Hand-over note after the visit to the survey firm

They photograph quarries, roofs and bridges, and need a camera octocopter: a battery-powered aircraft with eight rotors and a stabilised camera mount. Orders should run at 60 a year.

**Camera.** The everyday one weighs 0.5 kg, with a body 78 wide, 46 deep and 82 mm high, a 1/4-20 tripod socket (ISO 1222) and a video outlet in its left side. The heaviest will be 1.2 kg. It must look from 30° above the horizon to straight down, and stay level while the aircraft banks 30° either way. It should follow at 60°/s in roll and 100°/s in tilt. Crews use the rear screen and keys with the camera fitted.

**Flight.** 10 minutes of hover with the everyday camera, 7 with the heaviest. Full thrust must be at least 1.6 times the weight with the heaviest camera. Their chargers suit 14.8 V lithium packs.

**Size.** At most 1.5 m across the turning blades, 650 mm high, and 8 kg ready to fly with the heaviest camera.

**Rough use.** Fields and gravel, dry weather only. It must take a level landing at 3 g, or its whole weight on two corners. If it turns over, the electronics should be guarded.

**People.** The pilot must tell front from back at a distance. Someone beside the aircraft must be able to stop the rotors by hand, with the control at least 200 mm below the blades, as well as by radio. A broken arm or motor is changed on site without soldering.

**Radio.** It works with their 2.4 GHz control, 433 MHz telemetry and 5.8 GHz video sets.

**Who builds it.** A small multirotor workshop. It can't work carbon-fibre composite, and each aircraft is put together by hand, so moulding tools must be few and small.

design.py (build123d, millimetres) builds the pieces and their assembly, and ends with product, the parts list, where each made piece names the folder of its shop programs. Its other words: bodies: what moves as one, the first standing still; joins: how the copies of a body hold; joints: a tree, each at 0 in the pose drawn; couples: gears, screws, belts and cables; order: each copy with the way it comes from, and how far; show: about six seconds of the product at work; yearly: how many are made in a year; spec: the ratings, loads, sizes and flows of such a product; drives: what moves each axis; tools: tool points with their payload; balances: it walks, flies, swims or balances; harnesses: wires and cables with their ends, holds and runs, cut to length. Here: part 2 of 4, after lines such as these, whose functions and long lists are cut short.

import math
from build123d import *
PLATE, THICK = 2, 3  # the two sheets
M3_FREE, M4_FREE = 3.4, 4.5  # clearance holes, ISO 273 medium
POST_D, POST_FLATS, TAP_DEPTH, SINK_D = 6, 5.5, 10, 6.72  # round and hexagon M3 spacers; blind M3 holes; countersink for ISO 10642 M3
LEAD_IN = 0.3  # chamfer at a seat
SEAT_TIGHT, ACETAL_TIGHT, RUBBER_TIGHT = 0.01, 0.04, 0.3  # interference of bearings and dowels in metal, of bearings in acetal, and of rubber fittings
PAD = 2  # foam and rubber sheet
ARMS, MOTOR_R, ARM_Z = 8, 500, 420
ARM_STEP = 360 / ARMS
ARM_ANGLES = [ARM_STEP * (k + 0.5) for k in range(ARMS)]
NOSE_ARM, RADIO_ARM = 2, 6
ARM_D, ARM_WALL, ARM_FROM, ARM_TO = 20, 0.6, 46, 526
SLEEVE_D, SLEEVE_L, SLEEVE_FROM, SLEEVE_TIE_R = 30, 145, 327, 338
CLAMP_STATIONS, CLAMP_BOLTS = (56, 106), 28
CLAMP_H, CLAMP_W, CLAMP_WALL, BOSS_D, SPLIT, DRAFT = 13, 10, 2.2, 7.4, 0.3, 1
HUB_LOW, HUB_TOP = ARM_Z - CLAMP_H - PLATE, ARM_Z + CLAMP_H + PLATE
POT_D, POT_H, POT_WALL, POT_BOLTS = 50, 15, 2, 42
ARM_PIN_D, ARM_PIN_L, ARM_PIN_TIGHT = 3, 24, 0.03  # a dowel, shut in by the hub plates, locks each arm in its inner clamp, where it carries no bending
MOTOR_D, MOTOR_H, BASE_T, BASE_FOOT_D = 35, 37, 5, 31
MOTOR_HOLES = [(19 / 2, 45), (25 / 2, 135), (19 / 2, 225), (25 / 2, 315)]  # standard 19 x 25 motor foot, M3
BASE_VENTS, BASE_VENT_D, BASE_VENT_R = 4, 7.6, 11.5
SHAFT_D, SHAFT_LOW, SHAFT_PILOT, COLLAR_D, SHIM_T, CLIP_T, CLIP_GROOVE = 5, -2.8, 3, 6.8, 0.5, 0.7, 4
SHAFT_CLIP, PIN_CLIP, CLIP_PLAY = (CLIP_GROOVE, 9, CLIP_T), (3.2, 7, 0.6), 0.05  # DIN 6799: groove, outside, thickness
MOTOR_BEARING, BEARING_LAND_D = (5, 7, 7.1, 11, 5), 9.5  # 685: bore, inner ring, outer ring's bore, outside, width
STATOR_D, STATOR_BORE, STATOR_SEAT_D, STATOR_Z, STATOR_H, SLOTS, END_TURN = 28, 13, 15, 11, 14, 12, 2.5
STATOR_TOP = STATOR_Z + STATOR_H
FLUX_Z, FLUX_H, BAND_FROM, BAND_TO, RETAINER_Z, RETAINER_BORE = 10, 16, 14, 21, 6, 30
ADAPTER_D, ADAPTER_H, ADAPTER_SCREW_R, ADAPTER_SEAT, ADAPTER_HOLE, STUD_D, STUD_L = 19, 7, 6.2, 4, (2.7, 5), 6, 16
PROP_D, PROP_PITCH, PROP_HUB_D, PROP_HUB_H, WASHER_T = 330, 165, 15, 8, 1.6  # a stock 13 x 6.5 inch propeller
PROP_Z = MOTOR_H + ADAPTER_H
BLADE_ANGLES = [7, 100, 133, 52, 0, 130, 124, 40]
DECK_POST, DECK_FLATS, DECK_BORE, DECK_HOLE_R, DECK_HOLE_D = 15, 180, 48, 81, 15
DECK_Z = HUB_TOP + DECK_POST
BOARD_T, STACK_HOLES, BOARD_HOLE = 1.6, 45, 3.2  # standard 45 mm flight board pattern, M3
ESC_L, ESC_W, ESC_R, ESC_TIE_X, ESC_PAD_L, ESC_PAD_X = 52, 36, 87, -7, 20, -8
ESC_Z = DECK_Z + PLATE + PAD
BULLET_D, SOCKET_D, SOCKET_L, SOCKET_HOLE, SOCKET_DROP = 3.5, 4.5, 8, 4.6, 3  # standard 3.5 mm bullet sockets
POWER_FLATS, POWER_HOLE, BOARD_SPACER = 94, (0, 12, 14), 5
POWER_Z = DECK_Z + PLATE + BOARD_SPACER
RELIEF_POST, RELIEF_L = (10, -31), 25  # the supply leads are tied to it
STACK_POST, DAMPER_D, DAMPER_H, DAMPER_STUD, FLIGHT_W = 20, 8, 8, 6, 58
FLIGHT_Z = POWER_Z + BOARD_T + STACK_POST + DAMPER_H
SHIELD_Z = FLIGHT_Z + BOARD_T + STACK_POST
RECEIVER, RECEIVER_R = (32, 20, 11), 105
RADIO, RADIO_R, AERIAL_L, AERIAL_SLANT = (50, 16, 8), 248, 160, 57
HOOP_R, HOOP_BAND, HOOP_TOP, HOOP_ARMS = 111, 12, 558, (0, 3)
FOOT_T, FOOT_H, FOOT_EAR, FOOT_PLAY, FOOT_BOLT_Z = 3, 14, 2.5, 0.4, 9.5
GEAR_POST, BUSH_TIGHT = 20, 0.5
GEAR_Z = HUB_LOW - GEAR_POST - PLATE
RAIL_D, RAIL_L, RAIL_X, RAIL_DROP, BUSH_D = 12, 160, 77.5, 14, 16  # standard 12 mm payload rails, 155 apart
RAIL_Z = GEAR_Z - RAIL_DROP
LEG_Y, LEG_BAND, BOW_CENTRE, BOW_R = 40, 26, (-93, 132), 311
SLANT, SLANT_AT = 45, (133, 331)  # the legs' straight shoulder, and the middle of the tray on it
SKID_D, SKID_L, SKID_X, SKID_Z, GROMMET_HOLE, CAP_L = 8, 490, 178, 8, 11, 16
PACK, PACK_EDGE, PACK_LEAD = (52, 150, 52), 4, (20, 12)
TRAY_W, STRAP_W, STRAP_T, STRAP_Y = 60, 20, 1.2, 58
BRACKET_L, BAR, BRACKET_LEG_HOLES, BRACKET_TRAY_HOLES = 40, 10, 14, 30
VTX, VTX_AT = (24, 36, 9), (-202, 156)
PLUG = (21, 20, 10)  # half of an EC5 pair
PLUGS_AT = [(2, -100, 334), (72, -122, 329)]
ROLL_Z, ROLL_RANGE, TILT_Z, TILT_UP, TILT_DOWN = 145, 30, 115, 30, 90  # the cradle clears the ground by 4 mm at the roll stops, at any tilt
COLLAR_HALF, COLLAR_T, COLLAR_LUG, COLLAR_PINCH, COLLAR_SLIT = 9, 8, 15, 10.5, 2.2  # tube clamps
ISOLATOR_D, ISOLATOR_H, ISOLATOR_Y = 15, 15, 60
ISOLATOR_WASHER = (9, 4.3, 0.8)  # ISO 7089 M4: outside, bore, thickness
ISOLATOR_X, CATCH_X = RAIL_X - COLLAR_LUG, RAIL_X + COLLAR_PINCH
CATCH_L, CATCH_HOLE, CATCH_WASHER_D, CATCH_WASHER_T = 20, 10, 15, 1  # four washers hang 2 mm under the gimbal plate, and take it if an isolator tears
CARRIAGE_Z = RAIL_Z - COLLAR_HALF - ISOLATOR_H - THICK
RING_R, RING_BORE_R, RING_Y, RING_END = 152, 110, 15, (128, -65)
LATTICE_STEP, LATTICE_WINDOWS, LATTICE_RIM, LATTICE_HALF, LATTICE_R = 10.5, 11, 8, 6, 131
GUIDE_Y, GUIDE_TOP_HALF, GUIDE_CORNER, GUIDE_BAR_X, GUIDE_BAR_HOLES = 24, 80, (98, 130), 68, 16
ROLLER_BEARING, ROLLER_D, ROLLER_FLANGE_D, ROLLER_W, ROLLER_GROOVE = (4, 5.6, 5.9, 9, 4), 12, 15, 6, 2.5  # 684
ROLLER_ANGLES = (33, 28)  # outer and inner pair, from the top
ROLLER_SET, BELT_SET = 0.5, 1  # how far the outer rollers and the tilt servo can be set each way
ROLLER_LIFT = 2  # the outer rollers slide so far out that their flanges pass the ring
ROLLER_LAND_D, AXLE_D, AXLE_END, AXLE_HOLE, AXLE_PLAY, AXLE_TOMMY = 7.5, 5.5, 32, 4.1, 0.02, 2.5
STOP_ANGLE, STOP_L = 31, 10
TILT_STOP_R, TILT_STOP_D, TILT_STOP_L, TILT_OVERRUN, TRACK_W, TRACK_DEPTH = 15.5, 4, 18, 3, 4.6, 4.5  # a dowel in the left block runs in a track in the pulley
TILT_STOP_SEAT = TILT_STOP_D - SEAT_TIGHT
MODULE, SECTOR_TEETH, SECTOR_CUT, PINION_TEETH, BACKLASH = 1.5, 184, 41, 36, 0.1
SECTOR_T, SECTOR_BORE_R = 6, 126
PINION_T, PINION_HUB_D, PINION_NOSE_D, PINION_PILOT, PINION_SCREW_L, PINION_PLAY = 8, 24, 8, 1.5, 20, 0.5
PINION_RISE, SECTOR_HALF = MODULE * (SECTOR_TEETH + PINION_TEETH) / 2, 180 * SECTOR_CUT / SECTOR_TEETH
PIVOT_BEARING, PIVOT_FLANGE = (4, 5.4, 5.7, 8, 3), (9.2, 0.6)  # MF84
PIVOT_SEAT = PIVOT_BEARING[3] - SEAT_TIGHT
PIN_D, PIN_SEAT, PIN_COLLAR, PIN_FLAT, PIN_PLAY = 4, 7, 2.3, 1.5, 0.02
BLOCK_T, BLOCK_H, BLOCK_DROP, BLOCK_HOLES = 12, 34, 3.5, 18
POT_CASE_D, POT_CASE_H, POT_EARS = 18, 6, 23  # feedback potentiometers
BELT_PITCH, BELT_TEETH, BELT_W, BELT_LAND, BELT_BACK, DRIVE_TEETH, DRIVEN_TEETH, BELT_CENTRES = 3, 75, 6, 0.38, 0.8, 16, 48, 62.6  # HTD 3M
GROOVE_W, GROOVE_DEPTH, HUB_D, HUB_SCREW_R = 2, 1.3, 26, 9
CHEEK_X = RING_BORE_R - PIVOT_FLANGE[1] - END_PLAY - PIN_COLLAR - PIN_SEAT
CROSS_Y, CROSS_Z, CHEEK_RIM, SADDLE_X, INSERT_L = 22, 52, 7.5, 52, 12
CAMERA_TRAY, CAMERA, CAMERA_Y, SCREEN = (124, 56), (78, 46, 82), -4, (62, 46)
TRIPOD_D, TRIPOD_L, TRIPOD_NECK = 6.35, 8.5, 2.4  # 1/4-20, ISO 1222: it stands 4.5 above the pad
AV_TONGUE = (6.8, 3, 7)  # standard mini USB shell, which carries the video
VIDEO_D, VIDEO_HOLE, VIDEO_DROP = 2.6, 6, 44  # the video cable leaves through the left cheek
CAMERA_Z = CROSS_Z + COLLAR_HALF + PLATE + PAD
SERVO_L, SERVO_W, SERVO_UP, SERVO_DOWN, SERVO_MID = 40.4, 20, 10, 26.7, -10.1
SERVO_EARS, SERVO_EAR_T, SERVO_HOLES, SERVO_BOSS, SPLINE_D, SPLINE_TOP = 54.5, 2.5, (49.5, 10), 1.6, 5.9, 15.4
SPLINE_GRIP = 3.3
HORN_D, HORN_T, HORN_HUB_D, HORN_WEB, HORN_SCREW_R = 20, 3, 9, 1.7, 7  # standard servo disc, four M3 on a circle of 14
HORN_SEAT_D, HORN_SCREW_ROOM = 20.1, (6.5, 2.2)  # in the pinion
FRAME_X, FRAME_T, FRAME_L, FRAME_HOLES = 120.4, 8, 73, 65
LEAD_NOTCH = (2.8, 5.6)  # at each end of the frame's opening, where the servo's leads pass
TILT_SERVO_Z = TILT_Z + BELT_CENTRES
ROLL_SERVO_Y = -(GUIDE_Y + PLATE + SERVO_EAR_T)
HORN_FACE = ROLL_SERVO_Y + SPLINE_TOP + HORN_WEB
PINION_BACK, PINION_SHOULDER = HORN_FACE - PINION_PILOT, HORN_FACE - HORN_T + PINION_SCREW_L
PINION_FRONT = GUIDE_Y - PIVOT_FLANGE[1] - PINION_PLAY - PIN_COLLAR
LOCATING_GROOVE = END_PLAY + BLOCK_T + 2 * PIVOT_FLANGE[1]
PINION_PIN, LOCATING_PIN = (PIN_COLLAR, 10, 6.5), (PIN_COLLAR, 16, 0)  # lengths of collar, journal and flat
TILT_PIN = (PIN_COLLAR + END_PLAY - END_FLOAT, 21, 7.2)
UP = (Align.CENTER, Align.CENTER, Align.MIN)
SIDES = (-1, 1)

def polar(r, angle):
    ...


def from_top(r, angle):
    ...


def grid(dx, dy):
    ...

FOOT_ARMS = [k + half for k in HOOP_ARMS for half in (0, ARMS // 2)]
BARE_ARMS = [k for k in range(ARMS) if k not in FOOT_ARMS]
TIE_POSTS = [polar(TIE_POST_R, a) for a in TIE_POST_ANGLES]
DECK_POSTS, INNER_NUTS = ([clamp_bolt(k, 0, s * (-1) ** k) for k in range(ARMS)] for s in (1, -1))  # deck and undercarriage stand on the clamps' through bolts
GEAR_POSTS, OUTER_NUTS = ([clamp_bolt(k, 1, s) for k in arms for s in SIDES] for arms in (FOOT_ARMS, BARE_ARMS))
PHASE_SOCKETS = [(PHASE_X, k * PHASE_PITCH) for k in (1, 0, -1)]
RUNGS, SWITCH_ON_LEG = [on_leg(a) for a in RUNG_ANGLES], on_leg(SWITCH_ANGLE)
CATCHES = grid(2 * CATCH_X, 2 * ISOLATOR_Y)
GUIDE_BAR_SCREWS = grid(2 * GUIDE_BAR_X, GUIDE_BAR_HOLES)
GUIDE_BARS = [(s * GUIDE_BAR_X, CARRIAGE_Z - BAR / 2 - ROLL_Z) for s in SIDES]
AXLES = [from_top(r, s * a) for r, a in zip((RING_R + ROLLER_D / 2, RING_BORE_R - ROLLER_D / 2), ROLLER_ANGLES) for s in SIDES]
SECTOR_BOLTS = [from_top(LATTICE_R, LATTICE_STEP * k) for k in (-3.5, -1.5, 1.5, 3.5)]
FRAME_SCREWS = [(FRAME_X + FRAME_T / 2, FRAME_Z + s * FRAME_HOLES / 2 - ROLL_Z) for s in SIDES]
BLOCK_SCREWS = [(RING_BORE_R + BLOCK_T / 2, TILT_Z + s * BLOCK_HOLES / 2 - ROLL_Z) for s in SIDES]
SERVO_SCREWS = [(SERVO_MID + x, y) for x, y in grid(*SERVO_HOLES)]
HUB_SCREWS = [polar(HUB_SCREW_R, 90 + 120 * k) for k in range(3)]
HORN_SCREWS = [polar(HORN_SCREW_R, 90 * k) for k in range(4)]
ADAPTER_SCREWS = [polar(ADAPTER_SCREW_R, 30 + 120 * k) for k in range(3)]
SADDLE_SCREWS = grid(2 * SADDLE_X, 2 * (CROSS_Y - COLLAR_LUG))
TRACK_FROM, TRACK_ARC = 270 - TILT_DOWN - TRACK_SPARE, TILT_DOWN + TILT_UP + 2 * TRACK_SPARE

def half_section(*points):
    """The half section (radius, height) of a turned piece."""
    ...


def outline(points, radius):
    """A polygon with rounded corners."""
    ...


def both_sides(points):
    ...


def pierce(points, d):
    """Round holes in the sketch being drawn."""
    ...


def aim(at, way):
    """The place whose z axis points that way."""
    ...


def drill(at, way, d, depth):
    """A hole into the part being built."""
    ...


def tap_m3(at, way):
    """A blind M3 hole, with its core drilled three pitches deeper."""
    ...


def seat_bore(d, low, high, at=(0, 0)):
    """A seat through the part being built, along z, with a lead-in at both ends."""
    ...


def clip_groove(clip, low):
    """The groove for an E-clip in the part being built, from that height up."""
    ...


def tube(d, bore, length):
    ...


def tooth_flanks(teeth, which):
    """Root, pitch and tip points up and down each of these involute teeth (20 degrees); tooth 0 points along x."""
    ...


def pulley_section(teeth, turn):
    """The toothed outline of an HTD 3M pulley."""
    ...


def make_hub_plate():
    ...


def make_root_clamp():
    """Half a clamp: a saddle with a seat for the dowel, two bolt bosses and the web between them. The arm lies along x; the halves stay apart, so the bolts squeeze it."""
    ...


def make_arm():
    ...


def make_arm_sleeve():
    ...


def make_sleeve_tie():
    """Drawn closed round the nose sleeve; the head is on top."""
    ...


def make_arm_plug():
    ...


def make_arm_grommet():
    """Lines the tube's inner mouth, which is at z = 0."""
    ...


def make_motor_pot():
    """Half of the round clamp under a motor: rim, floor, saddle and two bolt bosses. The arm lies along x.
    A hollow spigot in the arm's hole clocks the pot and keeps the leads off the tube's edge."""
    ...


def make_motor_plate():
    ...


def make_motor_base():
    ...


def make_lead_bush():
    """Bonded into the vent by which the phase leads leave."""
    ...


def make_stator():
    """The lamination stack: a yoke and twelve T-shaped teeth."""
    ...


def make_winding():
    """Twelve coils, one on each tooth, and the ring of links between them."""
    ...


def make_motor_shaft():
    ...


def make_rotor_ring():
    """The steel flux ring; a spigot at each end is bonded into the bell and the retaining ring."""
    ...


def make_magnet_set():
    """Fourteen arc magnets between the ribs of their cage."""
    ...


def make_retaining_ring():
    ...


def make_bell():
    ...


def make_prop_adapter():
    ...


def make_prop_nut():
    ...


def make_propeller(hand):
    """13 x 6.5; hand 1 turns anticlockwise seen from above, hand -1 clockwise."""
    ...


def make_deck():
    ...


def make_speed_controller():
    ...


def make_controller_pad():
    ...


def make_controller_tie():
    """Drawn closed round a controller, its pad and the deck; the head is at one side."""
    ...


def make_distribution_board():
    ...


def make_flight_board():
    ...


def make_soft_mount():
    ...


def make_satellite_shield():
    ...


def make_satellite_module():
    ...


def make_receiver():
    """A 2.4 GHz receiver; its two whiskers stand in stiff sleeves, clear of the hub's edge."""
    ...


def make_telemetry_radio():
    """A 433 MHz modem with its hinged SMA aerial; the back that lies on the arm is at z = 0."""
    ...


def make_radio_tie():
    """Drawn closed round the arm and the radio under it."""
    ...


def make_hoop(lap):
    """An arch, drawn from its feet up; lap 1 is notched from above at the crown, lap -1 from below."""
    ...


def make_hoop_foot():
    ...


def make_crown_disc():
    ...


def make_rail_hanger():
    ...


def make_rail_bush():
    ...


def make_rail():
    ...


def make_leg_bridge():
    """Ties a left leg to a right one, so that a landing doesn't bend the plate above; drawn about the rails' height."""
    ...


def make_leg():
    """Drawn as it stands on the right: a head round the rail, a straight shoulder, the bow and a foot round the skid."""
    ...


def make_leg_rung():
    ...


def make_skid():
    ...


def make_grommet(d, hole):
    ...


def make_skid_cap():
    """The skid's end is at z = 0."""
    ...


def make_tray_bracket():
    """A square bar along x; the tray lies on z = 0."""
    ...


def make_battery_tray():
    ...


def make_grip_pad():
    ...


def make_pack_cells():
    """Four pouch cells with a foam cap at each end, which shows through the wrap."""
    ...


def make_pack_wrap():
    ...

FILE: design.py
def make_pack_strap():
    """Hook-and-loop tape round a pack and its tray, with the overlap on top."""
    half, low, top = PACK[0] / 2, -PAD - PLATE, PACK[2]
    with BuildPart() as strap:
        with BuildSketch(Plane.XZ):
            for grow, mode in ((STRAP_T, Mode.ADD), (0, Mode.SUBTRACT)):
                with BuildLine() as loop:
                    Polyline(*both_sides([(half + grow, low - grow), (half + grow, top + grow)]), close=True)
                    fillet(loop.vertices().group_by(Axis.Y)[-1], PACK_EDGE + grow)
                make_face(mode=mode)
            with Locations((0, top + STRAP_T)):
                Rectangle(PACK[0] - 3 * PACK_EDGE, 2 * STRAP_T)
        extrude(amount=STRAP_W / 2, both=True)
    return strap.part


def power_plug(nose):
    """Half of an EC5 pair: it mates at x = 0 and its leads leave toward -x; nose 1 has the pins, -1 the sockets."""
    length, width, high = PLUG
    with BuildPart() as plug:
        with BuildSketch(Plane.YZ):
            SlotOverall(width, high, rotation=90)
        extrude(amount=-length)
        with Locations(*[(-x, s * high / 2, 0) for x in (8, 12, 16) for s in SIDES]):
            Box(1.5, 1, width, mode=Mode.SUBTRACT)  # grip
        with BuildSketch(Plane.YZ):
            with GridLocations(0, width - high, 1, 2):
                Circle(3.5)
        extrude(amount=nose * 9, mode=Mode.ADD if nose > 0 else Mode.SUBTRACT)
    return plug.part


def make_pack_socket():
    return power_plug(-1)


def make_supply_plug():
    return power_plug(1)


def make_balance_plug():
    """JST XH, five ways; the wires enter at z = 0."""
    with BuildPart() as plug:
        with Locations((0, 0, -4)):
            Box(14.8, 5.7, 8)
        with Locations((0, 0, -8)), GridLocations(2.5, 0, 5, 1):
            Box(1.2, 1.2, 8, mode=Mode.SUBTRACT)
    return plug.part


# ======== Gimbal
def collar_outline():
    return outline([(-COLLAR_LUG - 6, -COLLAR_HALF), (COLLAR_PINCH + 4, -COLLAR_HALF), (COLLAR_PINCH + 4, COLLAR_HALF), (-7, COLLAR_HALF), (-10, 3), (-COLLAR_LUG - 6, 3)], 2)


def make_tube_clamp():
    """A slit collar for the 12 mm tubes: the M4 lug lies at -x, the pinch screw at +x, and the seat faces -y."""
    with BuildPart() as clamp:
        with BuildSketch():
            add(collar_outline())
            with Locations((COLLAR_PINCH, 0)):
                Rectangle(RAIL_D, COLLAR_SLIT, mode=Mode.SUBTRACT)
        extrude(amount=COLLAR_T / 2, both=True)
        seat_bore(RAIL_D, -COLLAR_T / 2, COLLAR_T / 2)
        drill((-COLLAR_LUG, -COLLAR_HALF, 0), (0, 1, 0), 4, 2 * COLLAR_HALF)
        drill((COLLAR_PINCH, -COLLAR_HALF, 0), (0, 1, 0), 3, 2 * COLLAR_HALF)
        drill((COLLAR_PINCH, -COLLAR_HALF, 0), (0, 1, 0), M3_FREE, COLLAR_HALF)
    return clamp.part


def make_isolator():
    """Rubber buffer 15 x 15: a tapped M4 hole below, an M4 stud above."""
    r = ISOLATOR_D / 2
    with BuildPart() as isolator:
        revolve(half_section((0, 5), (2, 5), (2, 0), (r - 0.3, 0), (r - 0.3, 1.5), (r, 1.5), (r, ISOLATOR_H - 1.5), (r - 0.3, ISOLATOR_H - 1.5), (r - 0.3, ISOLATOR_H),
                             (2, ISOLATOR_H), (2, ISOLATOR_H + 10), (0, ISOLATOR_H + 10)))
    return isolator.part


def make_gimbal_plate():
    """Each ear reaches round a leg to its catch."""
    ear_x, near, far = CATCH_X + CATCH_HOLE, ISOLATOR_Y - CATCH_HOLE, ISOLATOR_Y + CATCH_HOLE
    quarter = [(25, 34), (ISOLATOR_X - 9, far), (ear_x, far), (ear_x, near), (GUIDE_TOP_HALF - 5, near), (GUIDE_TOP_HALF, 28)]
    with BuildPart() as plate:
        with BuildSketch():
            add(outline(both_sides([*[(x, -y) for x, y in quarter], *reversed(quarter)]), 6))
            RectangleRounded(2 * GUIDE_BAR_X - 22, 36, 8, mode=Mode.SUBTRACT)
            pierce(grid(2 * ISOLATOR_X, 2 * ISOLATOR_Y), M4_FREE)
            pierce(CATCHES, CATCH_HOLE)
            pierce(GUIDE_BAR_SCREWS, M3_FREE)
        extrude(amount=THICK)
    return plate.part


def make_guide_bar():
    """A square bar along y, between the two roll guides."""
    with BuildPart() as bar:
        Box(BAR, 2 * GUIDE_Y, BAR)
        for s in SIDES:
            tap_m3((0, s * GUIDE_Y, 0), (0, -s, 0))
            drill((0, s * GUIDE_BAR_HOLES / 2, BAR / 2), (0, 0, -1), 3, BAR)
    return bar.part


def guide_sketch():
    """What both roll guides share, about the roll axis. The ring's stop posts meet the two radial edges."""
    post_r = math.hypot(*FRAME_SCREWS[1])
    edge = math.degrees(math.atan2(*FRAME_SCREWS[1]) - math.asin(POST_D / 2 / post_r)) - STOP_ANGLE
    low = RING_BORE_R - ROLLER_D - 1
    side = [from_top(low + 6, 19), from_top(low, 23), from_top(low, edge), from_top(post_r + 8, edge), GUIDE_CORNER, (GUIDE_TOP_HALF, CARRIAGE_Z - ROLL_Z)]
    with BuildSketch() as face:
        with BuildLine():
            Polyline(*both_sides(side))
            ThreePointArc(side[0], (0, low + 6), (-side[0][0], side[0][1]))
        make_face()
        with BuildLine():
            for r in (RING_BORE_R + 3, RING_R - 6):
                ThreePointArc(from_top(r, -25), (0, r), from_top(r, 25))
            for s in SIDES:
                Line(from_top(RING_BORE_R + 3, s * 25), from_top(RING_R - 6, s * 25))
        make_face(mode=Mode.SUBTRACT)
        fillet(face.vertices(), 3)
        for s in SIDES:
            add(outline([(s * 54, 152), (s * 84, 146), (s * 74, 182), (s * 54, 182)], 5), mode=Mode.SUBTRACT)
        for s in SIDES:
            with Locations(from_top(RING_R + (ROLLER_D + ROLLER_LIFT - ROLLER_SET) / 2, s * ROLLER_ANGLES[0])):
                SlotCenterToCenter(ROLLER_LIFT + ROLLER_SET, AXLE_HOLE, rotation=90 - s * ROLLER_ANGLES[0], mode=Mode.SUBTRACT)
        pierce(AXLES[2:], AXLE_HOLE)
        pierce(GUIDE_BARS, M3_FREE)
    return face.sketch


def make_rear_guide():
    with BuildPart() as guide:
        with BuildSketch():
            add(guide_sketch())
            with Locations((-SERVO_MID, PINION_RISE)):
                RectangleRounded(SERVO_L + 0.5, SERVO_W + 0.5, 1.2, mode=Mode.SUBTRACT)  # standard servo opening
            pierce([(-x, PINION_RISE + y) for x, y in SERVO_SCREWS], M3_FREE)
        extrude(amount=PLATE)
    return guide.part


def make_front_guide():
    with BuildPart() as guide:
        with BuildSketch():
            add(guide_sketch())
            pierce([(0, PINION_RISE)], PIVOT_BEARING[3] + 0.1)  # the bearing is bonded in
            pierce([(s * POT_EARS / 2, PINION_RISE) for s in SIDES], 2.2)
        extrude(amount=PLATE)
    return guide.part


def make_roller():
    seat, half, groove = (ROLLER_BEARING[3] - ACETAL_TIGHT) / 2, ROLLER_W / 2, ROLLER_GROOVE / 2
    shoulder, rim = -ROLLER_BEARING[4] / 2, ROLLER_FLANGE_D / 2
    with BuildPart() as roller:
        revolve(half_section((ROLLER_LAND_D / 2, -half), (rim, -half), (rim, -groove), (ROLLER_D / 2, -groove), (ROLLER_D / 2, groove), (rim, groove), (rim, half),
                             (seat + LEAD_IN, half), (seat, half - LEAD_IN), (seat, shoulder), (ROLLER_LAND_D / 2, shoulder)))
    return roller.part


def make_roller_axle():
    shoulder, r = RING_Y + PLATE / 2 - ROLLER_BEARING[4] / 2, (ROLLER_BEARING[0] - AXLE_PLAY) / 2
    end = [(AXLE_D / 2, shoulder), (r, shoulder), (r, AXLE_END - 0.5), (r - 0.5, AXLE_END), (0, AXLE_END)]
    with BuildPart() as axle:
        revolve(half_section(*[(x, -z) for x, z in reversed(end)], *end))
        drill((-AXLE_D, 0, 0), (1, 0, 0), AXLE_TOMMY, 2 * AXLE_D)  # a tommy bar holds it against its lock nuts
    return axle.part


def make_roller_spacer():
    return tube(AXLE_D, AXLE_HOLE, GUIDE_Y - RING_Y - PLATE / 2 - ROLLER_BEARING[4] / 2)


def make_ring_plate():
    """The horseshoe, about the roll axis: two rims for the rollers and a lattice between them."""
    hip, (end_x, end_y) = polar(RING_R, -5), RING_END
    inner, outer = RING_BORE_R + LATTICE_RIM, RING_R - LATTICE_RIM
    with BuildPart() as ring:
        with BuildSketch() as face:
            with BuildLine():
                ThreePointArc(hip, (0, RING_R), (-hip[0], hip[1]))
                ThreePointArc((RING_BORE_R, 0), (0, RING_BORE_R), (-RING_BORE_R, 0))
                for s in SIDES:
                    Polyline((s * hip[0], hip[1]), (s * end_x, end_y), (s * RING_BORE_R, end_y), (s * RING_BORE_R, 0))
            make_face()
            fillet(face.vertices().group_by(Axis.Y)[0], 4)
            for k in range(LATTICE_WINDOWS):
                angle = LATTICE_STEP * (k - LATTICE_WINDOWS // 2)
                base, apex = (inner, outer) if k % 2 else (outer, inner)
                add(outline([from_top(base, angle - LATTICE_HALF), from_top(apex, angle), from_top(base, angle + LATTICE_HALF)], 3), mode=Mode.SUBTRACT)
            for s in SIDES:
                add(outline([(s * 131, -2), (s * 144, -2), (s * 139, 36), (s * 131, 44)], 3), mode=Mode.SUBTRACT)
                add(outline([(s * 133, -12), (s * 145, -12), (s * 128, -52), (s * 123, -44)], 2), mode=Mode.SUBTRACT)
                with Locations((s * 119, 20)):
                    SlotOverall(34, 7, rotation=90, mode=Mode.SUBTRACT)
            pierce(SECTOR_BOLTS + FRAME_SCREWS + both_sides(BLOCK_SCREWS), M3_FREE)
            with Locations(*[(-x, y) for x, y in FRAME_SCREWS]):
                SlotCenterToCenter(2 * BELT_SET, M3_FREE, rotation=90, mode=Mode.SUBTRACT)
        extrude(amount=PLATE)
    return ring.part


def make_roll_sector():
    flanks = tooth_flanks(SECTOR_TEETH, [SECTOR_TEETH // 4 + k - SECTOR_CUT // 2 for k in range(SECTOR_CUT)])
    half, root = SECTOR_HALF, MODULE * (SECTOR_TEETH / 2 - 1.25)
    with BuildPart() as sector:
        with BuildSketch():
            with BuildLine():
                for flank, following in zip(flanks, flanks[1:] + [[from_top(root, -half)]]):
                    ThreePointArc(*flank)
                    Line(flank[-1], following[0])
                Line(from_top(root, -half), from_top(SECTOR_BORE_R, -half))
                ThreePointArc(from_top(SECTOR_BORE_R, -half), (0, SECTOR_BORE_R), from_top(SECTOR_BORE_R, half))
                Polyline(from_top(SECTOR_BORE_R, half), from_top(root, half), flanks[0][0])
            make_face()
            pierce(SECTOR_BOLTS, M3_FREE)
        extrude(amount=SECTOR_T)
    return sector.part


def make_roll_pinion():
    flanks = tooth_flanks(PINION_TEETH, range(PINION_TEETH))
    with BuildPart() as pinion:
        with BuildSketch():
            with BuildLine():
                for flank, following in zip(flanks, flanks[1:] + flanks[:1]):
                    ThreePointArc(*flank)
                    Line(flank[-1], following[0])
            make_face()
        extrude(amount=PINION_T / 2, both=True)
        with Locations((0, 0, PINION_BACK)):
            Cylinder(PINION_HUB_D / 2, PINION_SHOULDER - PINION_BACK, align=UP)
            Cylinder(PINION_NOSE_D / 2, PINION_FRONT - PINION_BACK, align=UP)
        drill((0, 0, PINION_BACK), (0, 0, 1), HORN_SEAT_D, PINION_PILOT)
        drill((0, 0, HORN_FACE), (0, 0, 1), *HORN_SCREW_ROOM)
        with Locations(*HORN_SCREWS):
            Hole(M3_FREE / 2)
        drill((0, 0, PINION_FRONT), (0, 0, -1), PIN_D, PIN_SEAT + 2)
    return pinion.part


def make_servo_horn():
    """The disc's face is at z = 0."""
    low = -HORN_WEB - SPLINE_GRIP
    with BuildPart() as horn:
        revolve(half_section((1.6, 0), (HORN_D / 2, 0), (HORN_D / 2, -HORN_T), (HORN_HUB_D / 2, -HORN_T), (HORN_HUB_D / 2, low), (1.6, low)))
        drill((0, 0, low), (0, 0, 1), SPLINE_D, SPLINE_GRIP)  # splined
        with Locations(*HORN_SCREWS):
            Hole(3 / 2)
    return horn.part


def pivot_pin(collar, journal, flat):
    """Knurled and pressed into its hub below z = 0 (0.06 tight); then a collar, the journal, and a flat if it turns a potentiometer."""
    seat, r, top = PIN_D / 2 + 0.03, (PIN_D - PIN_PLAY) / 2, collar + journal
    with BuildPart() as pin:
        revolve(half_section((0, -PIN_SEAT), (r - 0.3, -PIN_SEAT), (seat, 0.8 - PIN_SEAT), (seat, 0), (PIVOT_BEARING[1] / 2, 0), (PIVOT_BEARING[1] / 2, collar),
                             (r, collar), (r, top - 0.3), (r - 0.3, top), (0, top)))
        if flat:
            with Locations((PIN_FLAT + PIN_D / 2, 0, top - flat)):
                Box(PIN_D, PIN_D, flat, align=UP, mode=Mode.SUBTRACT)
    return pin.part


def make_tilt_pin():
    return pivot_pin(*TILT_PIN)


def make_pinion_pin():
    return pivot_pin(*PINION_PIN)


def make_locating_pin():
    with BuildPart() as pin:
        add(pivot_pin(*LOCATING_PIN))
        clip_groove(PIN_CLIP, PIN_COLLAR + LOCATING_GROOVE)
    return pin.part


def make_tilt_block():
    """It stands between the ring plates, which lie on its faces at x = -RING_Y and RING_Y."""
    with BuildPart() as block:
        with BuildSketch():
            with Locations((0, -BLOCK_DROP)):
                RectangleRounded(2 * RING_Y, BLOCK_H, 1.5)
            pierce([(s * POT_EARS / 2, 0) for s in SIDES], 2)
        extrude(amount=BLOCK_T)
        seat_bore(PIVOT_SEAT, 0, BLOCK_T)
        seat_bore(TILT_STOP_SEAT, 0, BLOCK_T, (0, -TILT_STOP_R))
        for x, y in grid(2 * RING_Y, BLOCK_HOLES):
            tap_m3((x, y, BLOCK_T / 2), (-x, 0, 0))
    return block.part


def make_servo_frame():
    with BuildPart() as frame:
        with BuildSketch():
            RectangleRounded(FRAME_L, 2 * RING_Y, 1.5)
            RectangleRounded(SERVO_L + 0.5, SERVO_W + 0.5, 1.6, mode=Mode.SUBTRACT)  # standard servo opening
            RectangleRounded(SERVO_L + 2 * LEAD_NOTCH[0], LEAD_NOTCH[1], 1.6, mode=Mode.SUBTRACT)
            pierce(grid(*SERVO_HOLES), 3)
        extrude(amount=FRAME_T)
        for x, y in grid(FRAME_HOLES, 2 * RING_Y):
            tap_m3((x, y, FRAME_T / 2), (0, -y, 0))
    return frame.part


def make_servo():
    """The case; the output's axis is z."""
    with BuildPart() as case:
        with BuildSketch(Plane.XY.offset(-SERVO_DOWN)):
            with Locations((SERVO_MID, 0)):
                RectangleRounded(SERVO_L, SERVO_W, 1.2)
        extrude(amount=SERVO_UP + SERVO_DOWN)
        with BuildSketch(Plane.XY.offset(5), Plane.XY.offset(-17.5)):  # seams of lid and floor
            with Locations((SERVO_MID, 0)):
                Rectangle(SERVO_L + 1, SERVO_W + 1)
                RectangleRounded(SERVO_L - 0.5, SERVO_W - 0.5, 1, mode=Mode.SUBTRACT)
        extrude(amount=0.25, mode=Mode.SUBTRACT)
        with BuildSketch():
            with Locations((SERVO_MID, 0)):
                RectangleRounded(SERVO_EARS, SERVO_W, 1.6)
            pierce(SERVO_SCREWS, M3_FREE)
        extrude(amount=SERVO_EAR_T)
        with BuildSketch(Plane.XY.offset(SERVO_UP)):
            Circle(6.5)
            with Locations((-8, 0)):
                Circle(5)
        extrude(amount=SERVO_BOSS)
        drill((0, 0, SERVO_UP + SERVO_BOSS), (0, 0, -1), SPLINE_D + 0.1, 6)
    return case.part


def make_servo_output():
    low = SERVO_UP + SERVO_BOSS - 6
    with BuildPart() as output:
        with Locations((0, 0, low)):
            Cylinder(SPLINE_D / 2, SPLINE_TOP - low, align=UP)
        with Locations((0, 0, SPLINE_TOP)), PolarLocations(SPLINE_D / 2, 25):  # standard 25-tooth spline
            Box(0.5, 0.3, 2 * SPLINE_GRIP, mode=Mode.SUBTRACT)
        drill((0, 0, SPLINE_TOP), (0, 0, -1), 3, 6)
    return output.part


def make_potentiometer():
    """A hollow-shaft potentiometer with two ears; it lies on z = 0."""
    with BuildPart() as case:
        with BuildSketch():
            SlotCenterToCenter(POT_EARS, 5.5)
            pierce([(s * POT_EARS / 2, 0) for s in SIDES], 2.2)
        extrude(amount=PLATE)
        Cylinder(POT_CASE_D / 2, POT_CASE_H, align=UP)
        drill((0, 0, 0), (0, 0, 1), 5, POT_CASE_H)
        drill((0, 0, 0), (0, 0, 1), 7.1, POT_CASE_H - 0.8)
        drill((0, 0, 0), (0, 0, 1), 10, 1)
    return case.part


def make_potentiometer_rotor():
    with BuildPart() as rotor:
        with BuildSketch(Plane.XY.offset(1.2)):
            Circle(3.5)
            Circle(PIN_D / 2 + 0.02, mode=Mode.SUBTRACT)
            with Locations((PIN_FLAT + 0.52, 0)):
                Rectangle(1, 3)
        extrude(amount=POT_CASE_H - 2.05)
    return rotor.part


def make_servo_pulley():
    """Sixteen teeth between two flanges, on the servo's spline; the spline's top is at z = 0."""
    with BuildPart() as pulley:
        extrude(Pos(0, 0, -2.3) * pulley_section(DRIVE_TEETH, 180 / DRIVE_TEETH), amount=7.6)
        with Locations((0, 0, -SPLINE_GRIP), (0, 0, 5.3)):
            Cylinder(9, 1, align=UP)
        drill((0, 0, 0), (0, 0, -1), SPLINE_D, SPLINE_GRIP)  # splined
        with Locations((0, 0, 6.3)):
            CounterBoreHole(1.6, 3.2, 4.3)
    return pulley.part


def stop_track():
    with BuildSketch() as track:
        SlotArc(Edge.make_circle(TILT_STOP_R, start_angle=TRACK_FROM, end_angle=TRACK_FROM + TRACK_ARC), TRACK_W)
    return track.sketch


def make_tilt_pulley():
    with BuildPart() as pulley:
        with BuildSketch():
            add(pulley_section(DRIVEN_TEETH, 0))
            pierce(HUB_SCREWS, 3)
        extrude(amount=PIN_SEAT)
        seat_bore(PIN_D, 0, PIN_SEAT)
        extrude(Pos(0, 0, PIN_SEAT) * stop_track(), amount=TRACK_DEPTH, dir=(0, 0, -1), mode=Mode.SUBTRACT)
    return pulley.part


def make_tilt_hub():
    with BuildPart() as hub:
        with BuildSketch():
            Circle(HUB_D / 2)
            pierce(HUB_SCREWS, 3)
        extrude(amount=PIN_SEAT)
        seat_bore(PIN_D, 0, PIN_SEAT)
    return hub.part


def make_tilt_belt():
    """The large pulley is at the origin, the small one up the y axis."""
    large, small = (teeth * BELT_PITCH / (2 * math.pi) for teeth in (DRIVEN_TEETH, DRIVE_TEETH))
    lean = math.asin((large - small) / BELT_CENTRES)
    wrap, run = large * (math.pi / 2 + lean), BELT_CENTRES * math.cos(lean)

    def point(s, out):
        """So far along the right half from the bottom, and so far outside the pitch line."""
        if s < wrap:
            return (large + out) * math.sin(s / large), -(large + out) * math.cos(s / large)
        if s < wrap + run:
            return (large + out) * math.cos(lean) - (s - wrap) * math.sin(lean), (large + out) * math.sin(lean) + (s - wrap) * math.cos(lean)
        turn = lean + (s - wrap - run) / small
        return (small + out) * math.cos(turn), BELT_CENTRES + (small + out) * math.sin(turn)

    tooth = [(-0.85, 0), (-0.65, 0.75), (-0.25, 1.1), (0.25, 1.1), (0.65, 0.75), (0.85, 0)]
    inside = [point(k * BELT_PITCH + u, -BELT_LAND - depth) for k in range(BELT_TEETH // 2 + 1) for u, depth in tooth if k or u > 0]
    low, high = point(wrap, BELT_BACK), point(wrap + run, BELT_BACK)
    with BuildPart() as belt:
        with BuildSketch():
            with BuildLine():
                ThreePointArc((-low[0], low[1]), (0, -large - BELT_BACK), low)
                ThreePointArc(high, (0, BELT_CENTRES + small + BELT_BACK), (-high[0], high[1]))
                for s in SIDES:
                    Line((s * low[0], low[1]), (s * high[0], high[1]))
            make_face()
            Polygon(*both_sides(inside), align=None, mode=Mode.SUBTRACT)
        extrude(amount=BELT_W / 2, both=True)
    return belt.part


def make_tilt_cheek():
    """About the tilt axis."""
    drop = CROSS_Z - TILT_Z
    with BuildPart() as cheek:
        with BuildSketch():
            add(outline(both_sides([(CROSS_Y + CHEEK_RIM + 1.8, drop - CHEEK_RIM), (13, 15)]), CHEEK_RIM))
            with Locations((0, -27), (0, drop + 3)):
                SlotOverall(26, 11, mode=Mode.SUBTRACT)
            pierce([(0, -VIDEO_DROP)], VIDEO_HOLE)
            pierce(HUB_SCREWS + [(s * CROSS_Y, drop) for s in SIDES], M3_FREE)
        extrude(amount=THICK)
    return cheek.part


def make_cross_tube():
    return tube(RAIL_D, RAIL_D - 2, 2 * (CHEEK_X - THICK))


def make_tube_insert():
    r = RAIL_D / 2 - 1.05  # 0.05 a side for the glue
    with BuildPart() as insert:
        revolve(half_section((1.5, 0), (r, 0), (r, INSERT_L - 0.5), (r - 0.5, INSERT_L), (1.5, INSERT_L)))
    return insert.part


def make_camera_tray():
    with BuildPart() as tray:
        with BuildSketch():
            RectangleRounded(*CAMERA_TRAY, 6)
            with GridLocations(18, 0, 5, 1):
                SlotOverall(32, 6.6, rotation=90, mode=Mode.SUBTRACT)  # for a 1/4-20 tripod screw, ISO 1222
            pierce(SADDLE_SCREWS, M4_FREE)
        extrude(amount=PLATE)
    return tray.part


def make_camera_pad():
    with BuildPart() as pad:
        with BuildSketch():
            RectangleRounded(CAMERA[0], CAMERA_TRAY[1] - 2, 4)
            SlotOverall(36, SHAFT_CLIP[1] + 2, rotation=90, mode=Mode.SUBTRACT)  # the tripod screw's clip runs here
        extrude(amount=PAD)
    return pad.part


def make_camera():
    """The body, standing on its tripod socket; the screen faces the tail."""
    width, depth, high = CAMERA
    back = Plane.XZ.offset(depth / 2 - CAMERA_Y)
    with BuildPart() as camera:
        with Locations((0, CAMERA_Y, 0)):
            Box(*CAMERA, align=UP)
        fillet(camera.edges(), 4)
        with BuildSketch(back):
            with Locations((0, high - 8 - SCREEN[1] / 2)):
                RectangleRounded(*SCREEN, 2)
        extrude(amount=-1, mode=Mode.SUBTRACT)
        with BuildSketch(Plane.XZ.offset(depth / 2 - CAMERA_Y - 7)):  # the back cover's seam
            with Locations((0, high / 2)):
                Rectangle(width + 1, high + 1)
                RectangleRounded(width - 1, high - 1, 3.5, mode=Mode.SUBTRACT)
        extrude(amount=0.6, mode=Mode.SUBTRACT)
        with BuildSketch(back):  # and the seam under the screen's frame
            with Locations((0, 20)):
                Rectangle(width, 0.8)
        extrude(amount=-0.6, mode=Mode.SUBTRACT)
        with BuildSketch(back):
            with Locations((1, 11)), GridLocations(8, 0, 3, 1):
                RectangleRounded(5, 12, 2)  # keys
            with Locations((24, 11)):
                RectangleRounded(18, 12, 3)  # rocker
            add(outline([(-26, 5), (-13, 5), (-13, 17), (-32, 17)], 2))  # thumb rest
        extrude(amount=1)
        with BuildSketch(Plane.YZ.offset(-width / 2)):  # the cell's cover
            with Locations((CAMERA_Y + 3, 19)):
                RectangleRounded(28, 26, 4)
        extrude(amount=-1.5)
        with Locations((-width / 2, CAMERA_Y, high - 17)):  # strap lug
            Box(8, 4, 12)
            Box(2, 4, 7, align=(Align.MAX, Align.CENTER, Align.CENTER), mode=Mode.SUBTRACT)
        drill((0, 0, 0), (0, 0, 1), TRIPOD_D, 7)
        with Locations((-width / 2, 0, TILT_Z - CAMERA_Z)):
            Box(2 * AV_TONGUE[2], *AV_TONGUE[:2], mode=Mode.SUBTRACT)
    return camera.part


def make_camera_screen():
    with BuildPart() as screen:
        with BuildSketch():
            RectangleRounded(*SCREEN, 2)
        extrude(amount=1)
    return screen.part


def make_camera_lens():
    with BuildPart() as lens:
        revolve(half_section((0, 0), (27, 0), (27, 8), (25, 9), (25, 14), (26, 14), (26, 28), (24, 29), (24, 34), (20, 34), (17, 30), (0, 32)))
    return lens.part


def make_camera_hood():
    """The screen's sun flap, folded onto the top."""
    with BuildPart() as hood:
        Box(SCREEN[0], CAMERA[1] - 2, 5, align=UP)
        fillet(hood.edges().group_by(Axis.Z)[-1], 2)
    return hood.part


def make_video_plug():
    """An angled A/V plug: it stands out along z, and its lead leaves toward -y."""
    with BuildPart() as plug:
        Cylinder(4, 28, align=UP)
        Box(*AV_TONGUE[:2], 2 * AV_TONGUE[2])
        with Locations(aim((0, 0, 24), (0, -1, 0))):
            Cone(3.6, 2.6, 16, align=UP)
    return plug.part


def make_tripod_screw():
    with BuildPart() as screw:
        revolve(half_section((0, -TRIPOD_L), (TRIPOD_D / 2, -TRIPOD_L), (TRIPOD_D / 2, 0), (7, 0), (7, 2), (5, 4), (5, 16), (12.5, 16), (12.5, 22), (0, 22)))
        clip_groove(SHAFT_CLIP, -TRIPOD_NECK - CLIP_T - CLIP_PLAY)
        with Locations((0, 0, 16)), PolarLocations(13, 12):
            Cylinder(1.5, 6, align=UP, mode=Mode.SUBTRACT)
    return screw.part


# ======== Standard parts
def make_cap_screw(d, length):
    head, key = {2: (3.8, 1.5), 2.5: (4.5, 2), 3: (5.5, 2.5)}[d]  # ISO 4762
    with BuildPart() as screw:
        revolve(half_section((0, -length), (d / 2, -length), (d / 2, 0), (head / 2, 0), (head / 2, d), (0, d)))
        with BuildSketch(Plane.XY.offset(d)):
            RegularPolygon(key / 2, 6, major_radius=False)
        extrude(amount=-0.55 * d, mode=Mode.SUBTRACT)
    return screw.part


def make_button_screw(d, length):
    head, high, key = {3: (5.7, 1.65, 2), 4: (7.6, 2.2, 2.5)}[d]  # ISO 7380
    with BuildPart() as screw:
        revolve(half_section((0, -length), (d / 2, -length), (d / 2, 0), (head / 2, 0), (0.45 * head, 0.45 * high), (0.22 * head, high), (0, high)))
        with BuildSketch(Plane.XY.offset(high)):
            RegularPolygon(key / 2, 6, major_radius=False)
        extrude(amount=-0.7 * high, mode=Mode.SUBTRACT)
    return screw.part


def make_sunk_screw(length):
    with BuildPart() as screw:  # ISO 10642 M3
        revolve(half_section((0, -length), (1.5, -length), (1.5, 1.5 - SINK_D / 2), (SINK_D / 2, 0), (0, 0)))
        with BuildSketch():
            RegularPolygon(1, 6, major_radius=False)
        extrude(amount=-1.1, mode=Mode.SUBTRACT)
    return screw.part


def make_nut(d):
    flats, high, collar = {2: (4, 1.6, 0), 3: (5.5, 2.4, 4), 4: (7, 3.2, 5)}[d]  # ISO 4032 M2; ISO 10511 M3 and M4
    with BuildPart() as nut:
        with BuildSketch():
            RegularPolygon(flats / 2, 6, major_radius=False)
        extrude(amount=high)
        if collar:
            Cylinder(0.46 * flats, collar, align=UP)
        drill((0, 0, 0), (0, 0, 1), d, 2 * high)
    return nut.part


def make_post(length):
    return tube(POST_D, 3, length)


def make_hexagon(flats, bore, length):
    """A hexagon spacer or panel nut."""
    with BuildPart() as piece:
        with BuildSketch():
            RegularPolygon(flats / 2, 6, major_radius=False)
            pierce([(0, 0)], bore)
        extrude(amount=length)
    return piece.part


def make_dowel(d, length):
    with BuildPart() as pin:  # ISO 2338
        Cylinder(d / 2, length, align=UP)
        chamfer(pin.edges().filter_by(GeomType.CIRCLE), d / 10)
    return pin.part


def make_spacer(length):
    return tube(POST_D, 3.2, length)


def make_inner_ring(bearing):
    return tube(bearing[1], bearing[0], bearing[4])


def make_outer_ring(bearing):
    return tube(bearing[3], bearing[2], bearing[4])


def make_flanged_ring():
    (_, _, bore, d, width), (flange, lip) = PIVOT_BEARING, PIVOT_FLANGE
    with BuildPart() as ring:
        revolve(half_section((bore / 2, 0), (flange / 2, 0), (flange / 2, lip), (d / 2, lip), (d / 2, width), (bore / 2, width)))
    return ring.part


def make_circlip(groove, outside, thick):
    """DIN 6799; it opens toward +x."""
    throat, mouth = 0.375 * groove, 0.55 * groove
    with BuildPart() as clip:
        with BuildSketch():
            Circle(outside / 2)
            Circle(groove / 2, mode=Mode.SUBTRACT)
            Polygon((0, -throat), (5, -mouth), (5, mouth), (0, throat), align=None, mode=Mode.SUBTRACT)
        extrude(amount=thick)
    return clip.part


# ======== Places
FLIP = Rot(180, 0, 0)
DOWN = (0, 0, -1)


def frame_at(at, x, z):
    return Plane(origin=at, x_dir=x, z_dir=z).location

def upright(y, thickness, z=0, side=1):
    """A plate that stands across the craft, with its middle plane at y; side -1 turns it to the left."""
    return Pos(0, y, z) * Rot(0, 0, 90 - 90 * side) * Rot(90, 0, 0) * Pos(0, 0, -thickness / 2)


def on_ring(point, y, way):
    """A point given about the roll axis, at depth y, facing the nose (1) or the tail (-1)."""
    return frame_at((point[0], y, ROLL_Z + point[1]), (1, 0, 0), (0, way, 0))


def on_tilt(side, x, way=1):
    """On the tilt axis, x from the middle, facing outward (1) or inward (-1), with the piece's y upward."""
    return frame_at((side * x, 0, TILT_Z), (0, side * way, 0), (side * way, 0, 0))


ARM_AT = [Pos(0, 0, ARM_Z) * Rot(0, 0, a) for a in ARM_ANGLES]
INNER_CLAMP_AT = [arm * Pos(CLAMP_STATIONS[0], 0, 0) * FLIP for arm in ARM_AT]  # bolted from below, as the deck covers them
CLAMP_AT = [arm * Pos(CLAMP_STATIONS[1], 0, 0) for arm in ARM_AT]
FOOT_AT = [CLAMP_AT[k] * Pos(0, 0, CLAMP_H + PLATE) for k in FOOT_ARMS]
BARE_CLAMP_AT = [CLAMP_AT[k] for k in BARE_ARMS]
POT_AT = [arm * Pos(MOTOR_R, 0, 0) for arm in ARM_AT]
MOTOR_AT = [pot * Pos(0, 0, POT_H + PLATE) for pot in POT_AT]
BELL_AT = [motor * Rot(0, 0, blade - a) for motor, blade, a in zip(MOTOR_AT, BLADE_ANGLES, ARM_ANGLES)]
BLACK_ARMS = [k for k in range(ARMS) if k != NOSE_ARM]
ESC_AT = [Rot(0, 0, a + ARM_STEP / 2) * Pos(ESC_R, 0, ESC_Z) for a in ARM_ANGLES]
STACK = grid(STACK_HOLES, STACK_HOLES)
RECEIVER_AT = Rot(0, 0, 180) * Pos(RECEIVER_R, 0, HUB_LOW - RECEIVER[2])
RADIO_AT = ARM_AT[RADIO_ARM] * Pos(RADIO_R, 0, 0)
CORNERS = [(sx, sy) for sy in SIDES for sx in SIDES]  # rear left, rear right, front left, front right
TRAY_AT = [Pos(s * SLANT_AT[0], 0, SLANT_AT[1]) * Rot(0, s * SLANT, 0) for s in SIDES]
PACK_AT = [tray * Pos(0, 0, PLATE + PAD) for tray in TRAY_AT]
PLUG_AT = [Pos(*at) * Rot(0, 0, turn) for at, turn in zip(PLUGS_AT, (0, 180))]
REGULATOR_Z = GEAR_Z + PLATE + BOARD_SPACER
VTX_ON_LEG = Pos(VTX_AT[0], -LEG_Y - THICK, VTX_AT[1]) * Rot(90, 0, 0)
SWITCH_AT = frame_at((-SWITCH_ON_LEG[0], -LEG_Y, SWITCH_ON_LEG[1]), (0, 0, 1), (0, -1, 0))
RAIL_CLAMP_AT = [frame_at((sx * RAIL_X, sy * ISOLATOR_Y, RAIL_Z), (sx, 0, 0), (0, -sx, 0)) for sx, sy in CORNERS]
SADDLE_AT = [frame_at((sx * SADDLE_X, sy * CROSS_Y, CROSS_Z), (0, sy, 0), (-sy, 0, 0)) for sx, sy in CORNERS]
ROLLER_AT = [on_ring(axle, s * (RING_Y + PLATE / 2), s) for axle in AXLES for s in SIDES]
PINION = (0, PINION_RISE)
PINION_AT = on_ring(PINION, 0, 1) * Rot(0, 0, 180 / PINION_TEETH)
SERVO_AT = [frame_at((0, ROLL_SERVO_Y, ROLL_Z + PINION_RISE), (-1, 0, 0), (0, 1, 0)), frame_at((-FRAME_X, 0, TILT_SERVO_Z), (0, 0, 1), (1, 0, 0))]
SENSOR_AT = [on_ring(PINION, GUIDE_Y + PLATE, 1), on_tilt(-1, RING_BORE_R + BLOCK_T)]
PIVOT_AT = [*[on_tilt(s, x, way) for s in SIDES for x, way in ((RING_BORE_R - PIVOT_FLANGE[1], 1), (RING_BORE_R + BLOCK_T + PIVOT_FLANGE[1], -1))],
            on_ring(PINION, GUIDE_Y - PIVOT_FLANGE[1], 1)]
STOP_POSTS = both_sides(FRAME_SCREWS[1:])
RING_SCREWS = [(point, s) for s in SIDES for point in both_sides(FRAME_SCREWS + BLOCK_SCREWS) if s < 0 or point not in STOP_POSTS]
VIDEO_PLUG_AT = on_tilt(-1, CAMERA[0] / 2)

if __name__ == "__main__":
    hub_plate, root_clamp, arm_tube, sleeve, arm_plug = make_hub_plate(), make_root_clamp(), make_arm(), make_arm_sleeve(), make_arm_plug()
    arm_pin, arm_grommet, lead_bush, phase_socket = make_dowel(ARM_PIN_D, ARM_PIN_L), make_arm_grommet(), make_lead_bush(), tube(SOCKET_D, BULLET_D, SOCKET_L)
    motor_pot, motor_plate, motor_base, stator, winding = make_motor_pot(), make_motor_plate(), make_motor_base(), make_stator(), make_winding()
    shaft, rotor_ring, magnets, retaining_ring, bell = make_motor_shaft(), make_rotor_ring(), make_magnet_set(), make_retaining_ring(), make_bell()
    adapter, prop_nut, left_prop, right_prop = make_prop_adapter(), make_prop_nut(), make_propeller(1), make_propeller(-1)
    motor_inner, motor_outer, shim, circlip = make_inner_ring(MOTOR_BEARING), make_outer_ring(MOTOR_BEARING), tube(7, 5.1, SHIM_T), make_circlip(*SHAFT_CLIP)
    prop_washer, controller, controller_pad, controller_tie = tube(12, 6.4, WASHER_T), make_speed_controller(), make_controller_pad(), make_controller_tie()
    soft_mount, radio_tie, hoop_foot, crown_disc = make_soft_mount(), make_radio_tie(), make_hoop_foot(), make_crown_disc()
    hanger, bush, rail, bridge, leg, skid = make_rail_hanger(), make_rail_bush(), make_rail(), make_leg_bridge(), make_leg(), make_skid()
    grommet, skid_cap, bracket, battery_tray, grip_pad = make_grommet(SKID_D - RUBBER_TIGHT, GROMMET_HOLE), make_skid_cap(), make_tray_bracket(), make_battery_tray(), make_grip_pad()
    cells, wrap, strap, pack_socket, supply_plug, balance_plug = make_pack_cells(), make_pack_wrap(), make_pack_strap(), make_pack_socket(), make_supply_plug(), make_balance_plug()
    tube_clamp, isolator, guide_bar, ring_plate = make_tube_clamp(), make_isolator(), make_guide_bar(), make_ring_plate()
    roller, axle, roller_spacer, roller_inner, roller_outer = make_roller(), make_roller_axle(), make_roller_spacer(), make_inner_ring(ROLLER_BEARING), make_outer_ring(ROLLER_BEARING)
    servo, servo_output, sensor, sensor_rotor = make_servo(), make_servo_output(), make_potentiometer(), make_potentiometer_rotor()
    pivot_inner, pivot_outer, tilt_block = make_inner_ring(PIVOT_BEARING), make_flanged_ring(), make_tilt_block()
    cheek, cross_tube, tube_insert = make_tilt_cheek(), make_cross_tube(), make_tube_insert()
    cap = {length: make_cap_screw(3, length) for length in (14, 16, 20, 35, 40)}
    button = {length: make_button_screw(3, length) for length in (6, 10, 20, 22)}
    adapter_screw, sensor_screw, isolator_screw, m4_screw = make_cap_screw(2.5, 10), make_cap_screw(2, 8), make_button_screw(4, 8), make_button_screw(4, 12)
    crown_spacer, sunk_screw, isolator_washer = make_spacer(HOOP_BAND), make_sunk_screw(8), tube(*ISOLATOR_WASHER)
    nut = {d: make_nut(d) for d in (2, 3, 4)}
    post = {length: make_post(length) for length in (2 * CLAMP_H, STACK_POST, 2 * RING_Y)}
    deck_post, gear_post = make_hexagon(POST_FLATS, 3, DECK_POST), make_hexagon(POST_FLATS, 3, GEAR_POST)
    rung, catch_sleeve, catch_washer = make_leg_rung(), make_spacer(CATCH_L), tube(CATCH_WASHER_D, 3.2, CATCH_WASHER_T)
    board_spacer, sector_spacer, stop_post = make_spacer(BOARD_SPACER), make_spacer(RING_Y - SECTOR_T / 2), make_spacer(STOP_L)

    assembly = Compound(children=[
        *[Pos(0, 0, z) * hub_plate for z in (HUB_LOW, HUB_TOP - PLATE)],  # Hub plate
        *[at * turn * root_clamp for at in INNER_CLAMP_AT + CLAMP_AT for turn in (Rot(), FLIP)],  # Root clamp
        *[at * Pos(0, 0, -ARM_PIN_L / 2) * arm_pin for at in INNER_CLAMP_AT],  # Arm pin
        *[at * Pos(0, s * CLAMP_BOLTS / 2, CLAMP_H + PLATE) * cap[35] for at in INNER_CLAMP_AT + BARE_CLAMP_AT for s in SIDES],  # Clamp bolt
        *[at * Pos(0, s * CLAMP_BOLTS / 2, FOOT_T) * cap[40] for at in FOOT_AT for s in SIDES],  # Foot bolt
        *[Pos(x, y, HUB_TOP) * nut[3] for x, y in INNER_NUTS],  # Clamp nut
        *[Pos(x, y, HUB_LOW) * FLIP * nut[3] for x, y in OUTER_NUTS],  # Clamp nut
        *[Pos(x, y, HUB_LOW + PLATE) * post[2 * CLAMP_H] for x, y in TIE_POSTS],  # Tie post
        *[Pos(x, y, z) * turn * button[10] for z, turn in ((HUB_LOW, FLIP), (HUB_TOP, Rot())) for x, y in TIE_POSTS],  # Tie post screw
        *[at * Pos(ARM_FROM, 0, 0) * arm_tube for at in ARM_AT],  # Arm
        *[ARM_AT[k] * aim((SLEEVE_FROM, 0, 0), (1, 0, 0)) * sleeve for k in BLACK_ARMS],  # Arm sleeve
        ARM_AT[NOSE_ARM] * aim((SLEEVE_FROM, 0, 0), (1, 0, 0)) * sleeve,  # Nose sleeve-1
        ARM_AT[NOSE_ARM] * Pos(SLEEVE_TIE_R, 0, 0) * make_sleeve_tie(),  # Sleeve tie-1
        *[at * aim((ARM_TO, 0, 0), (1, 0, 0)) * arm_plug for at in ARM_AT],  # Arm plug
        *[at * aim((ARM_FROM, 0, 0), (-1, 0, 0)) * arm_grommet for at in ARM_AT],  # Arm grommet
        *[POT_AT[k] * turn * motor_pot for k in BLACK_ARMS for turn in (FLIP, Rot())],  # Motor pot
        *[POT_AT[NOSE_ARM] * turn * motor_pot for turn in (FLIP, Rot())],  # Nose pot
        *[at * turn * Pos(0, 0, POT_H) * motor_plate for at in POT_AT for turn in (FLIP, Rot())],  # Motor plate
        *[at * Pos(0, s * POT_BOLTS / 2, 0) * cap[40] for at in MOTOR_AT for s in SIDES],  # Pot bolt
        *[at * FLIP * Pos(0, s * POT_BOLTS / 2, POT_H + PLATE) * nut[3] for at in POT_AT for s in SIDES],  # Pot nut
        *[at * Pos(*polar(*hole), -PLATE) * FLIP * button[6] for at in MOTOR_AT for hole in MOTOR_HOLES],  # Motor screw
        *[at * motor_base for at in MOTOR_AT],  # Motor base
        *[at * Pos(-BASE_VENT_R, 0, 0) * lead_bush for at in MOTOR_AT],  # Lead bush
        *[at * Pos(0, 0, STATOR_Z) * stator for at in MOTOR_AT],  # Stator
        *[at * Pos(0, 0, STATOR_Z) * winding for at in MOTOR_AT],  # Winding
        *[at * Pos(0, 0, z) * motor_outer for at in MOTOR_AT for z in (0, STATOR_TOP - MOTOR_BEARING[4])],  # Motor bearing outer
        *[at * Pos(0, 0, z) * motor_inner for at in MOTOR_AT for z in (0, STATOR_TOP - MOTOR_BEARING[4])],  # Motor bearing inner
        *[at * shaft for at in BELL_AT],  # Motor shaft
        *[at * Pos(0, 0, -SHIM_T) * shim for at in MOTOR_AT],  # Shaft washer
        *[at * Pos(0, 0, -SHIM_T - CLIP_T) * circlip for at in MOTOR_AT],  # Circlip
        *[at * rotor_ring for at in BELL_AT],  # Rotor ring
        *[at * Pos(0, 0, FLUX_Z) * magnets for at in BELL_AT],  # Magnet set
        *[at * retaining_ring for at in BELL_AT],  # Retaining ring
        *[at * bell for at in BELL_AT],  # Bell
        *[at * Pos(0, 0, MOTOR_H) * adapter for at in BELL_AT[0::2]],  # Prop adapter CCW
        *[at * Pos(0, 0, MOTOR_H) * adapter for at in BELL_AT[1::2]],  # Prop adapter CW
        *[at * Pos(x, y, MOTOR_H + ADAPTER_SEAT) * adapter_screw for at in BELL_AT for x, y in ADAPTER_SCREWS],  # Adapter screw
        *[at * Pos(0, 0, PROP_Z + PROP_HUB_H / 2) * left_prop for at in BELL_AT[0::2]],  # Propeller CCW
        *[at * Pos(0, 0, PROP_Z + PROP_HUB_H / 2) * right_prop for at in BELL_AT[1::2]],  # Propeller CW
        *[at * Pos(0, 0, PROP_Z + PROP_HUB_H) * prop_washer for at in BELL_AT],  # Prop washer
        *[at * Pos(0, 0, PROP_Z + PROP_HUB_H + WASHER_T) * prop_nut for at in BELL_AT[0::2]],  # Prop nut CCW
        *[at * Pos(0, 0, PROP_Z + PROP_HUB_H + WASHER_T) * prop_nut for at in BELL_AT[1::2]],  # Prop nut CW

        *[Pos(x, y, HUB_TOP) * deck_post for x, y in DECK_POSTS],  # Deck post
        *[Pos(x, y, DECK_Z + PLATE) * button[10] for x, y in DECK_POSTS],  # Deck screw
        Pos(0, 0, DECK_Z) * make_deck(),  # Deck-1
        *[at * Pos(ESC_PAD_X, 0, -PAD) * controller_pad for at in ESC_AT],  # Controller pad
        *[at * controller for at in ESC_AT],  # Speed controller
        *[at * Pos(x, y, -SOCKET_DROP) * phase_socket for at in ESC_AT for x, y in PHASE_SOCKETS],  # Phase socket
        *[at * Pos(ESC_TIE_X, 0, 0) * controller_tie for at in ESC_AT],  # Controller tie
        *[Pos(x, y, DECK_Z) * FLIP * button[20] for x, y in STACK],  # Stack screw
        *[Pos(x, y, DECK_Z + PLATE) * board_spacer for x, y in STACK],  # Board spacer
        Pos(0, 0, POWER_Z) * make_distribution_board(),  # Distribution board-1
        Pos(*RELIEF_POST, POWER_Z + BOARD_T) * make_post(RELIEF_L),  # Relief post-1
        Pos(*RELIEF_POST, POWER_Z) * FLIP * button[10],  # Relief screw-1
        *[Pos(x, y, z + BOARD_T) * post[STACK_POST] for z in (POWER_Z, FLIGHT_Z) for x, y in STACK],  # Stack post
        *[Pos(x, y, FLIGHT_Z - DAMPER_H) * soft_mount for x, y in STACK],  # Soft mount
        Pos(0, 0, FLIGHT_Z) * make_flight_board(),  # Flight board-1
        Pos(0, 0, SHIELD_Z) * make_satellite_shield(),  # Satellite shield-1
        *[Pos(x, y, SHIELD_Z + PLATE) * button[10] for x, y in STACK],  # Shield screw
        Pos(0, 0, SHIELD_Z + PLATE) * make_satellite_module(),  # Satellite module-1
        RECEIVER_AT * make_receiver(),  # Receiver-1
        RADIO_AT * Pos(0, 0, -ARM_D / 2) * make_telemetry_radio(),  # Telemetry radio-1
        *[RADIO_AT * Pos(s * (RADIO[0] / 2 - 7), 0, 0) * radio_tie for s in SIDES],  # Radio tie
        Rot(0, 0, ARM_ANGLES[HOOP_ARMS[0]]) * upright(0, THICK, HUB_TOP + FOOT_T) * make_hoop(1),  # Lower hoop-1
        Rot(0, 0, ARM_ANGLES[HOOP_ARMS[1]]) * upright(0, THICK, HUB_TOP + FOOT_T) * make_hoop(-1),  # Upper hoop-1
        *[at * hoop_foot for at in FOOT_AT],  # Hoop foot
        *[at * aim((0, THICK / 2 + FOOT_EAR, FOOT_BOLT_Z), (0, 1, 0)) * cap[14] for at in FOOT_AT],  # Hoop bolt
        *[at * aim((0, -THICK / 2 - FOOT_EAR, FOOT_BOLT_Z), (0, -1, 0)) * nut[3] for at in FOOT_AT],  # Hoop nut
